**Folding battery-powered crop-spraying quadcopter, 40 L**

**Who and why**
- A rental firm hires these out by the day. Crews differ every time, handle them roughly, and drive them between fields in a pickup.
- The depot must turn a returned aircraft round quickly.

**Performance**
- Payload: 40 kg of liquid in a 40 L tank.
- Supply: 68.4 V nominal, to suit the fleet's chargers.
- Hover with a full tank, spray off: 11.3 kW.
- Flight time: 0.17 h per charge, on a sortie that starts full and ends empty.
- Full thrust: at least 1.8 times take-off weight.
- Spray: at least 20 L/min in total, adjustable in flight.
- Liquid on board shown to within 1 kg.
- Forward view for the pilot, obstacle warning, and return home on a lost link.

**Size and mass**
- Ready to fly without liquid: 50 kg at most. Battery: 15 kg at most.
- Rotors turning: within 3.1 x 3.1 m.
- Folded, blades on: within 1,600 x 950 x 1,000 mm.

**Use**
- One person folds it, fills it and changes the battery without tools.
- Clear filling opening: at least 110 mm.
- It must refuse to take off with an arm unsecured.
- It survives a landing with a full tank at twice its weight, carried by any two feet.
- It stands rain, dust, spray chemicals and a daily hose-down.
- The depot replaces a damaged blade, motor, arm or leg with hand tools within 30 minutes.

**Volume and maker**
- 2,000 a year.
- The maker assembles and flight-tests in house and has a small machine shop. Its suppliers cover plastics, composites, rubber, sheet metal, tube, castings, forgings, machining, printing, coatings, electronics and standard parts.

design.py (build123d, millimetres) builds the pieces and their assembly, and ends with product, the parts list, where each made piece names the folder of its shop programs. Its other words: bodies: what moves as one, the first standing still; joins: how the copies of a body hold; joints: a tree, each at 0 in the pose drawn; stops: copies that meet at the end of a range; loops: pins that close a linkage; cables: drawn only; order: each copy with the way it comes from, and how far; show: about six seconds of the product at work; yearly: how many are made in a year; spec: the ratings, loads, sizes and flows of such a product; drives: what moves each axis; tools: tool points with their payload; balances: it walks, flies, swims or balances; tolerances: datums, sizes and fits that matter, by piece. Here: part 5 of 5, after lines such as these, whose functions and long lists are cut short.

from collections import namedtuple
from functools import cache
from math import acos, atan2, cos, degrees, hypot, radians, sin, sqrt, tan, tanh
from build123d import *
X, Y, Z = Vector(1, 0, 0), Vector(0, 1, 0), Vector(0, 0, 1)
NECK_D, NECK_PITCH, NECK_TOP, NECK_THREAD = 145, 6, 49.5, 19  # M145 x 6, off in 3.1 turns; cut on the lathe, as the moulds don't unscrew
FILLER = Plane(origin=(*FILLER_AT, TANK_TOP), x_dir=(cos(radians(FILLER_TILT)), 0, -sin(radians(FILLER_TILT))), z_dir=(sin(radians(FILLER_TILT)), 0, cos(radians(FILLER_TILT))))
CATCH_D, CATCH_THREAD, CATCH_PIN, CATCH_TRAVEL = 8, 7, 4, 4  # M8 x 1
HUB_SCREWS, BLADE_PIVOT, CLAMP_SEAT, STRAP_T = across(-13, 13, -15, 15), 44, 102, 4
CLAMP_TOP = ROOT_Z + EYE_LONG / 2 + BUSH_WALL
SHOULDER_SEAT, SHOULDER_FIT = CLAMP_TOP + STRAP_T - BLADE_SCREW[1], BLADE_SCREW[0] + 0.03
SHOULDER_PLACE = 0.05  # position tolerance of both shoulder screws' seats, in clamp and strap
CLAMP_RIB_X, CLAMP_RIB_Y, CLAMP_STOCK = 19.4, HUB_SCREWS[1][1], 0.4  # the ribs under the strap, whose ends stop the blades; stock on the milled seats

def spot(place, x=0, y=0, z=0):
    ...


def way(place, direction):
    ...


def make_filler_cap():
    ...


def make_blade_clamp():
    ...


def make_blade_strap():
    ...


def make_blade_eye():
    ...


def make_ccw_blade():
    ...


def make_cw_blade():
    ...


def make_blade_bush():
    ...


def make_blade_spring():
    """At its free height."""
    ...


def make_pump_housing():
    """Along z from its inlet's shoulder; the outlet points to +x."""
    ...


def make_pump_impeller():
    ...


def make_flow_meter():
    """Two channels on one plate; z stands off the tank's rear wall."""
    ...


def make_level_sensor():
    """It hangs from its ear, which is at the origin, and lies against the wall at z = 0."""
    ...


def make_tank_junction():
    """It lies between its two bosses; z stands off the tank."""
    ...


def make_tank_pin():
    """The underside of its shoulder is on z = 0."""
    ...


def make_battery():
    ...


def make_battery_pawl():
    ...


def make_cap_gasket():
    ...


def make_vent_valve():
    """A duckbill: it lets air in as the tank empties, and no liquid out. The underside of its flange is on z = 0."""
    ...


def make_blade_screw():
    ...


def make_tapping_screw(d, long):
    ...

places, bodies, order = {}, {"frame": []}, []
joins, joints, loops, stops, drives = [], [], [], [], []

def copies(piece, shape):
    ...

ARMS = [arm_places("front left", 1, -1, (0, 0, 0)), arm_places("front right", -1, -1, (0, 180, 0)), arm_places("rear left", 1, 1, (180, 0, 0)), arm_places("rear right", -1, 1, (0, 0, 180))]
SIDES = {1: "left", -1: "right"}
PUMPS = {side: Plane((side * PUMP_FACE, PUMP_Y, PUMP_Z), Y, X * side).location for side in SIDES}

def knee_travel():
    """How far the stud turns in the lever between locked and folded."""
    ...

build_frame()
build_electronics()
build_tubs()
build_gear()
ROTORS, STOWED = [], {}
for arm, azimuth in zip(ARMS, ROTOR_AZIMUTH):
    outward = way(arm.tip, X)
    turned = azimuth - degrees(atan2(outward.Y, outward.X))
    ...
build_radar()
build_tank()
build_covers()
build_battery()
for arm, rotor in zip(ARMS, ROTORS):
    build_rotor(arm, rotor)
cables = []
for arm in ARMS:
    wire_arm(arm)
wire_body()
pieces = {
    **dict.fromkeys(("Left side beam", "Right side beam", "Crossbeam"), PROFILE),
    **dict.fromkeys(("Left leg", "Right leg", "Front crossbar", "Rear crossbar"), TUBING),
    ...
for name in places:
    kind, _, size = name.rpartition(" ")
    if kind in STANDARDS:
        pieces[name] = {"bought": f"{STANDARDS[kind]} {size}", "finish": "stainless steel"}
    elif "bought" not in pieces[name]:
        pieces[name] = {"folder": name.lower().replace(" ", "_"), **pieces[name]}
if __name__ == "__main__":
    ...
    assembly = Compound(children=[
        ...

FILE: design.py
        *copies("Tank junction", make_tank_junction()),  # Tank junction
        *copies("Level sensor", make_level_sensor()),  # Level sensor
        *copies("Tapping screw 3.5x13", make_tapping_screw(3.5, 13)),  # Tapping screw 3.5x13
        *copies("Flow meter", make_flow_meter()),  # Flow meter
        *copies("Pump housing", make_pump_housing()),  # Pump housing
        *copies("Pump impeller", make_pump_impeller()),  # Pump impeller
        *copies("Tank pin", make_tank_pin()),  # Tank pin
        *copies("Filler cap", make_filler_cap()),  # Filler cap
        *copies("Cap gasket", make_cap_gasket()),  # Cap gasket
        *copies("Vent valve", make_vent_valve()),  # Vent valve
        *copies("Battery", make_battery()),  # Battery
        *copies("Battery pawl", make_battery_pawl()),  # Battery pawl
        *copies("Blade clamp", make_blade_clamp()),  # Blade clamp
        *copies("Blade spring", make_blade_spring()),  # Blade spring
        *copies("Blade eye", make_blade_eye()),  # Blade eye
        *copies("Blade bush", make_blade_bush()),  # Blade bush
        *copies("CW blade", make_cw_blade()),  # CW blade

        *copies("Blade strap", make_blade_strap()),  # Blade strap
        *copies("Blade screw", make_blade_screw()),  # Blade screw
        *copies("CCW blade", make_ccw_blade()),  # CCW blade
    ])

spin = {f"{arm.name} rotor": 720 * arm.side * arm.end for arm in ARMS}
folded = {f"{arm.name} stud": knee_travel() for arm in ARMS}
drawn = {f"{arm.name} catch": CATCH_TRAVEL for arm in ARMS}
spray = {f"{side} {unit}": 1440 for side in SIDES.values() for unit in ("pump", "atomizer")}
tolerances = {name: {"general": "ISO 2768-mK", "datums": [face, [-BLADE_PIVOT, 0, z]], "features": [{"at": [x, 0, z], "size": "H8", "position": SHOULDER_PLACE} for x in (-BLADE_PIVOT, BLADE_PIVOT)]}
              for name, face, z in (("Blade clamp", [0, CLAMP_RIB_Y, CLAMP_TOP], (SHOULDER_SEAT + CLAMP_SEAT) / 2), ("Blade strap", [0, 0, 0], STRAP_T / 2))}
product = {
    "name": "Folding 40 L spray quadcopter",
    "yearly": 2000,
    "pieces": pieces,
    "bodies": bodies,
    "joins": joins,
    "joints": joints,
    "loops": loops,
    "stops": stops,
    "drives": drives,
    "cables": cables,
    "order": order,
    "tolerances": tolerances,
    "balances": True,
    "tools": [{"on": "Tank-1", "at": [0, -70, 520], "payload_kg": 40}],
    "show": [{"move": STOWED | drawn, "seconds": 0.6}, {"move": folded, "seconds": 1.2}, {"move": dict.fromkeys(folded, 0), "seconds": 1.2}, {"move": dict.fromkeys(STOWED | drawn, 0), "seconds": 0.6},
             {"move": {**spin, **spray}, "seconds": 2.6, "steady": True}],
    "spec": {"grams": 43500,  # 30 kg net, and the battery
             "size": [2758, None, 820], "volts": 68.4, "watts": 11300, "run_hours": 0.17,
             "loads": [{"on": f"Blade clamp-{k + 1}", "newtons": 440, "way": way(arm.tip, Z)} for k, arm in enumerate(ARMS)] + [{"on": "Tank-1", "newtons": 400, "way": [0, 0, -1]}],
             "flows": [{"of": "water", "bar": 0.05, "in": FILLER.from_local_coords((0, 0, NECK_TOP - 5)), "out": spot(place, 44, 0, 15), "bore": 8} for place in PUMPS.values()]},
}
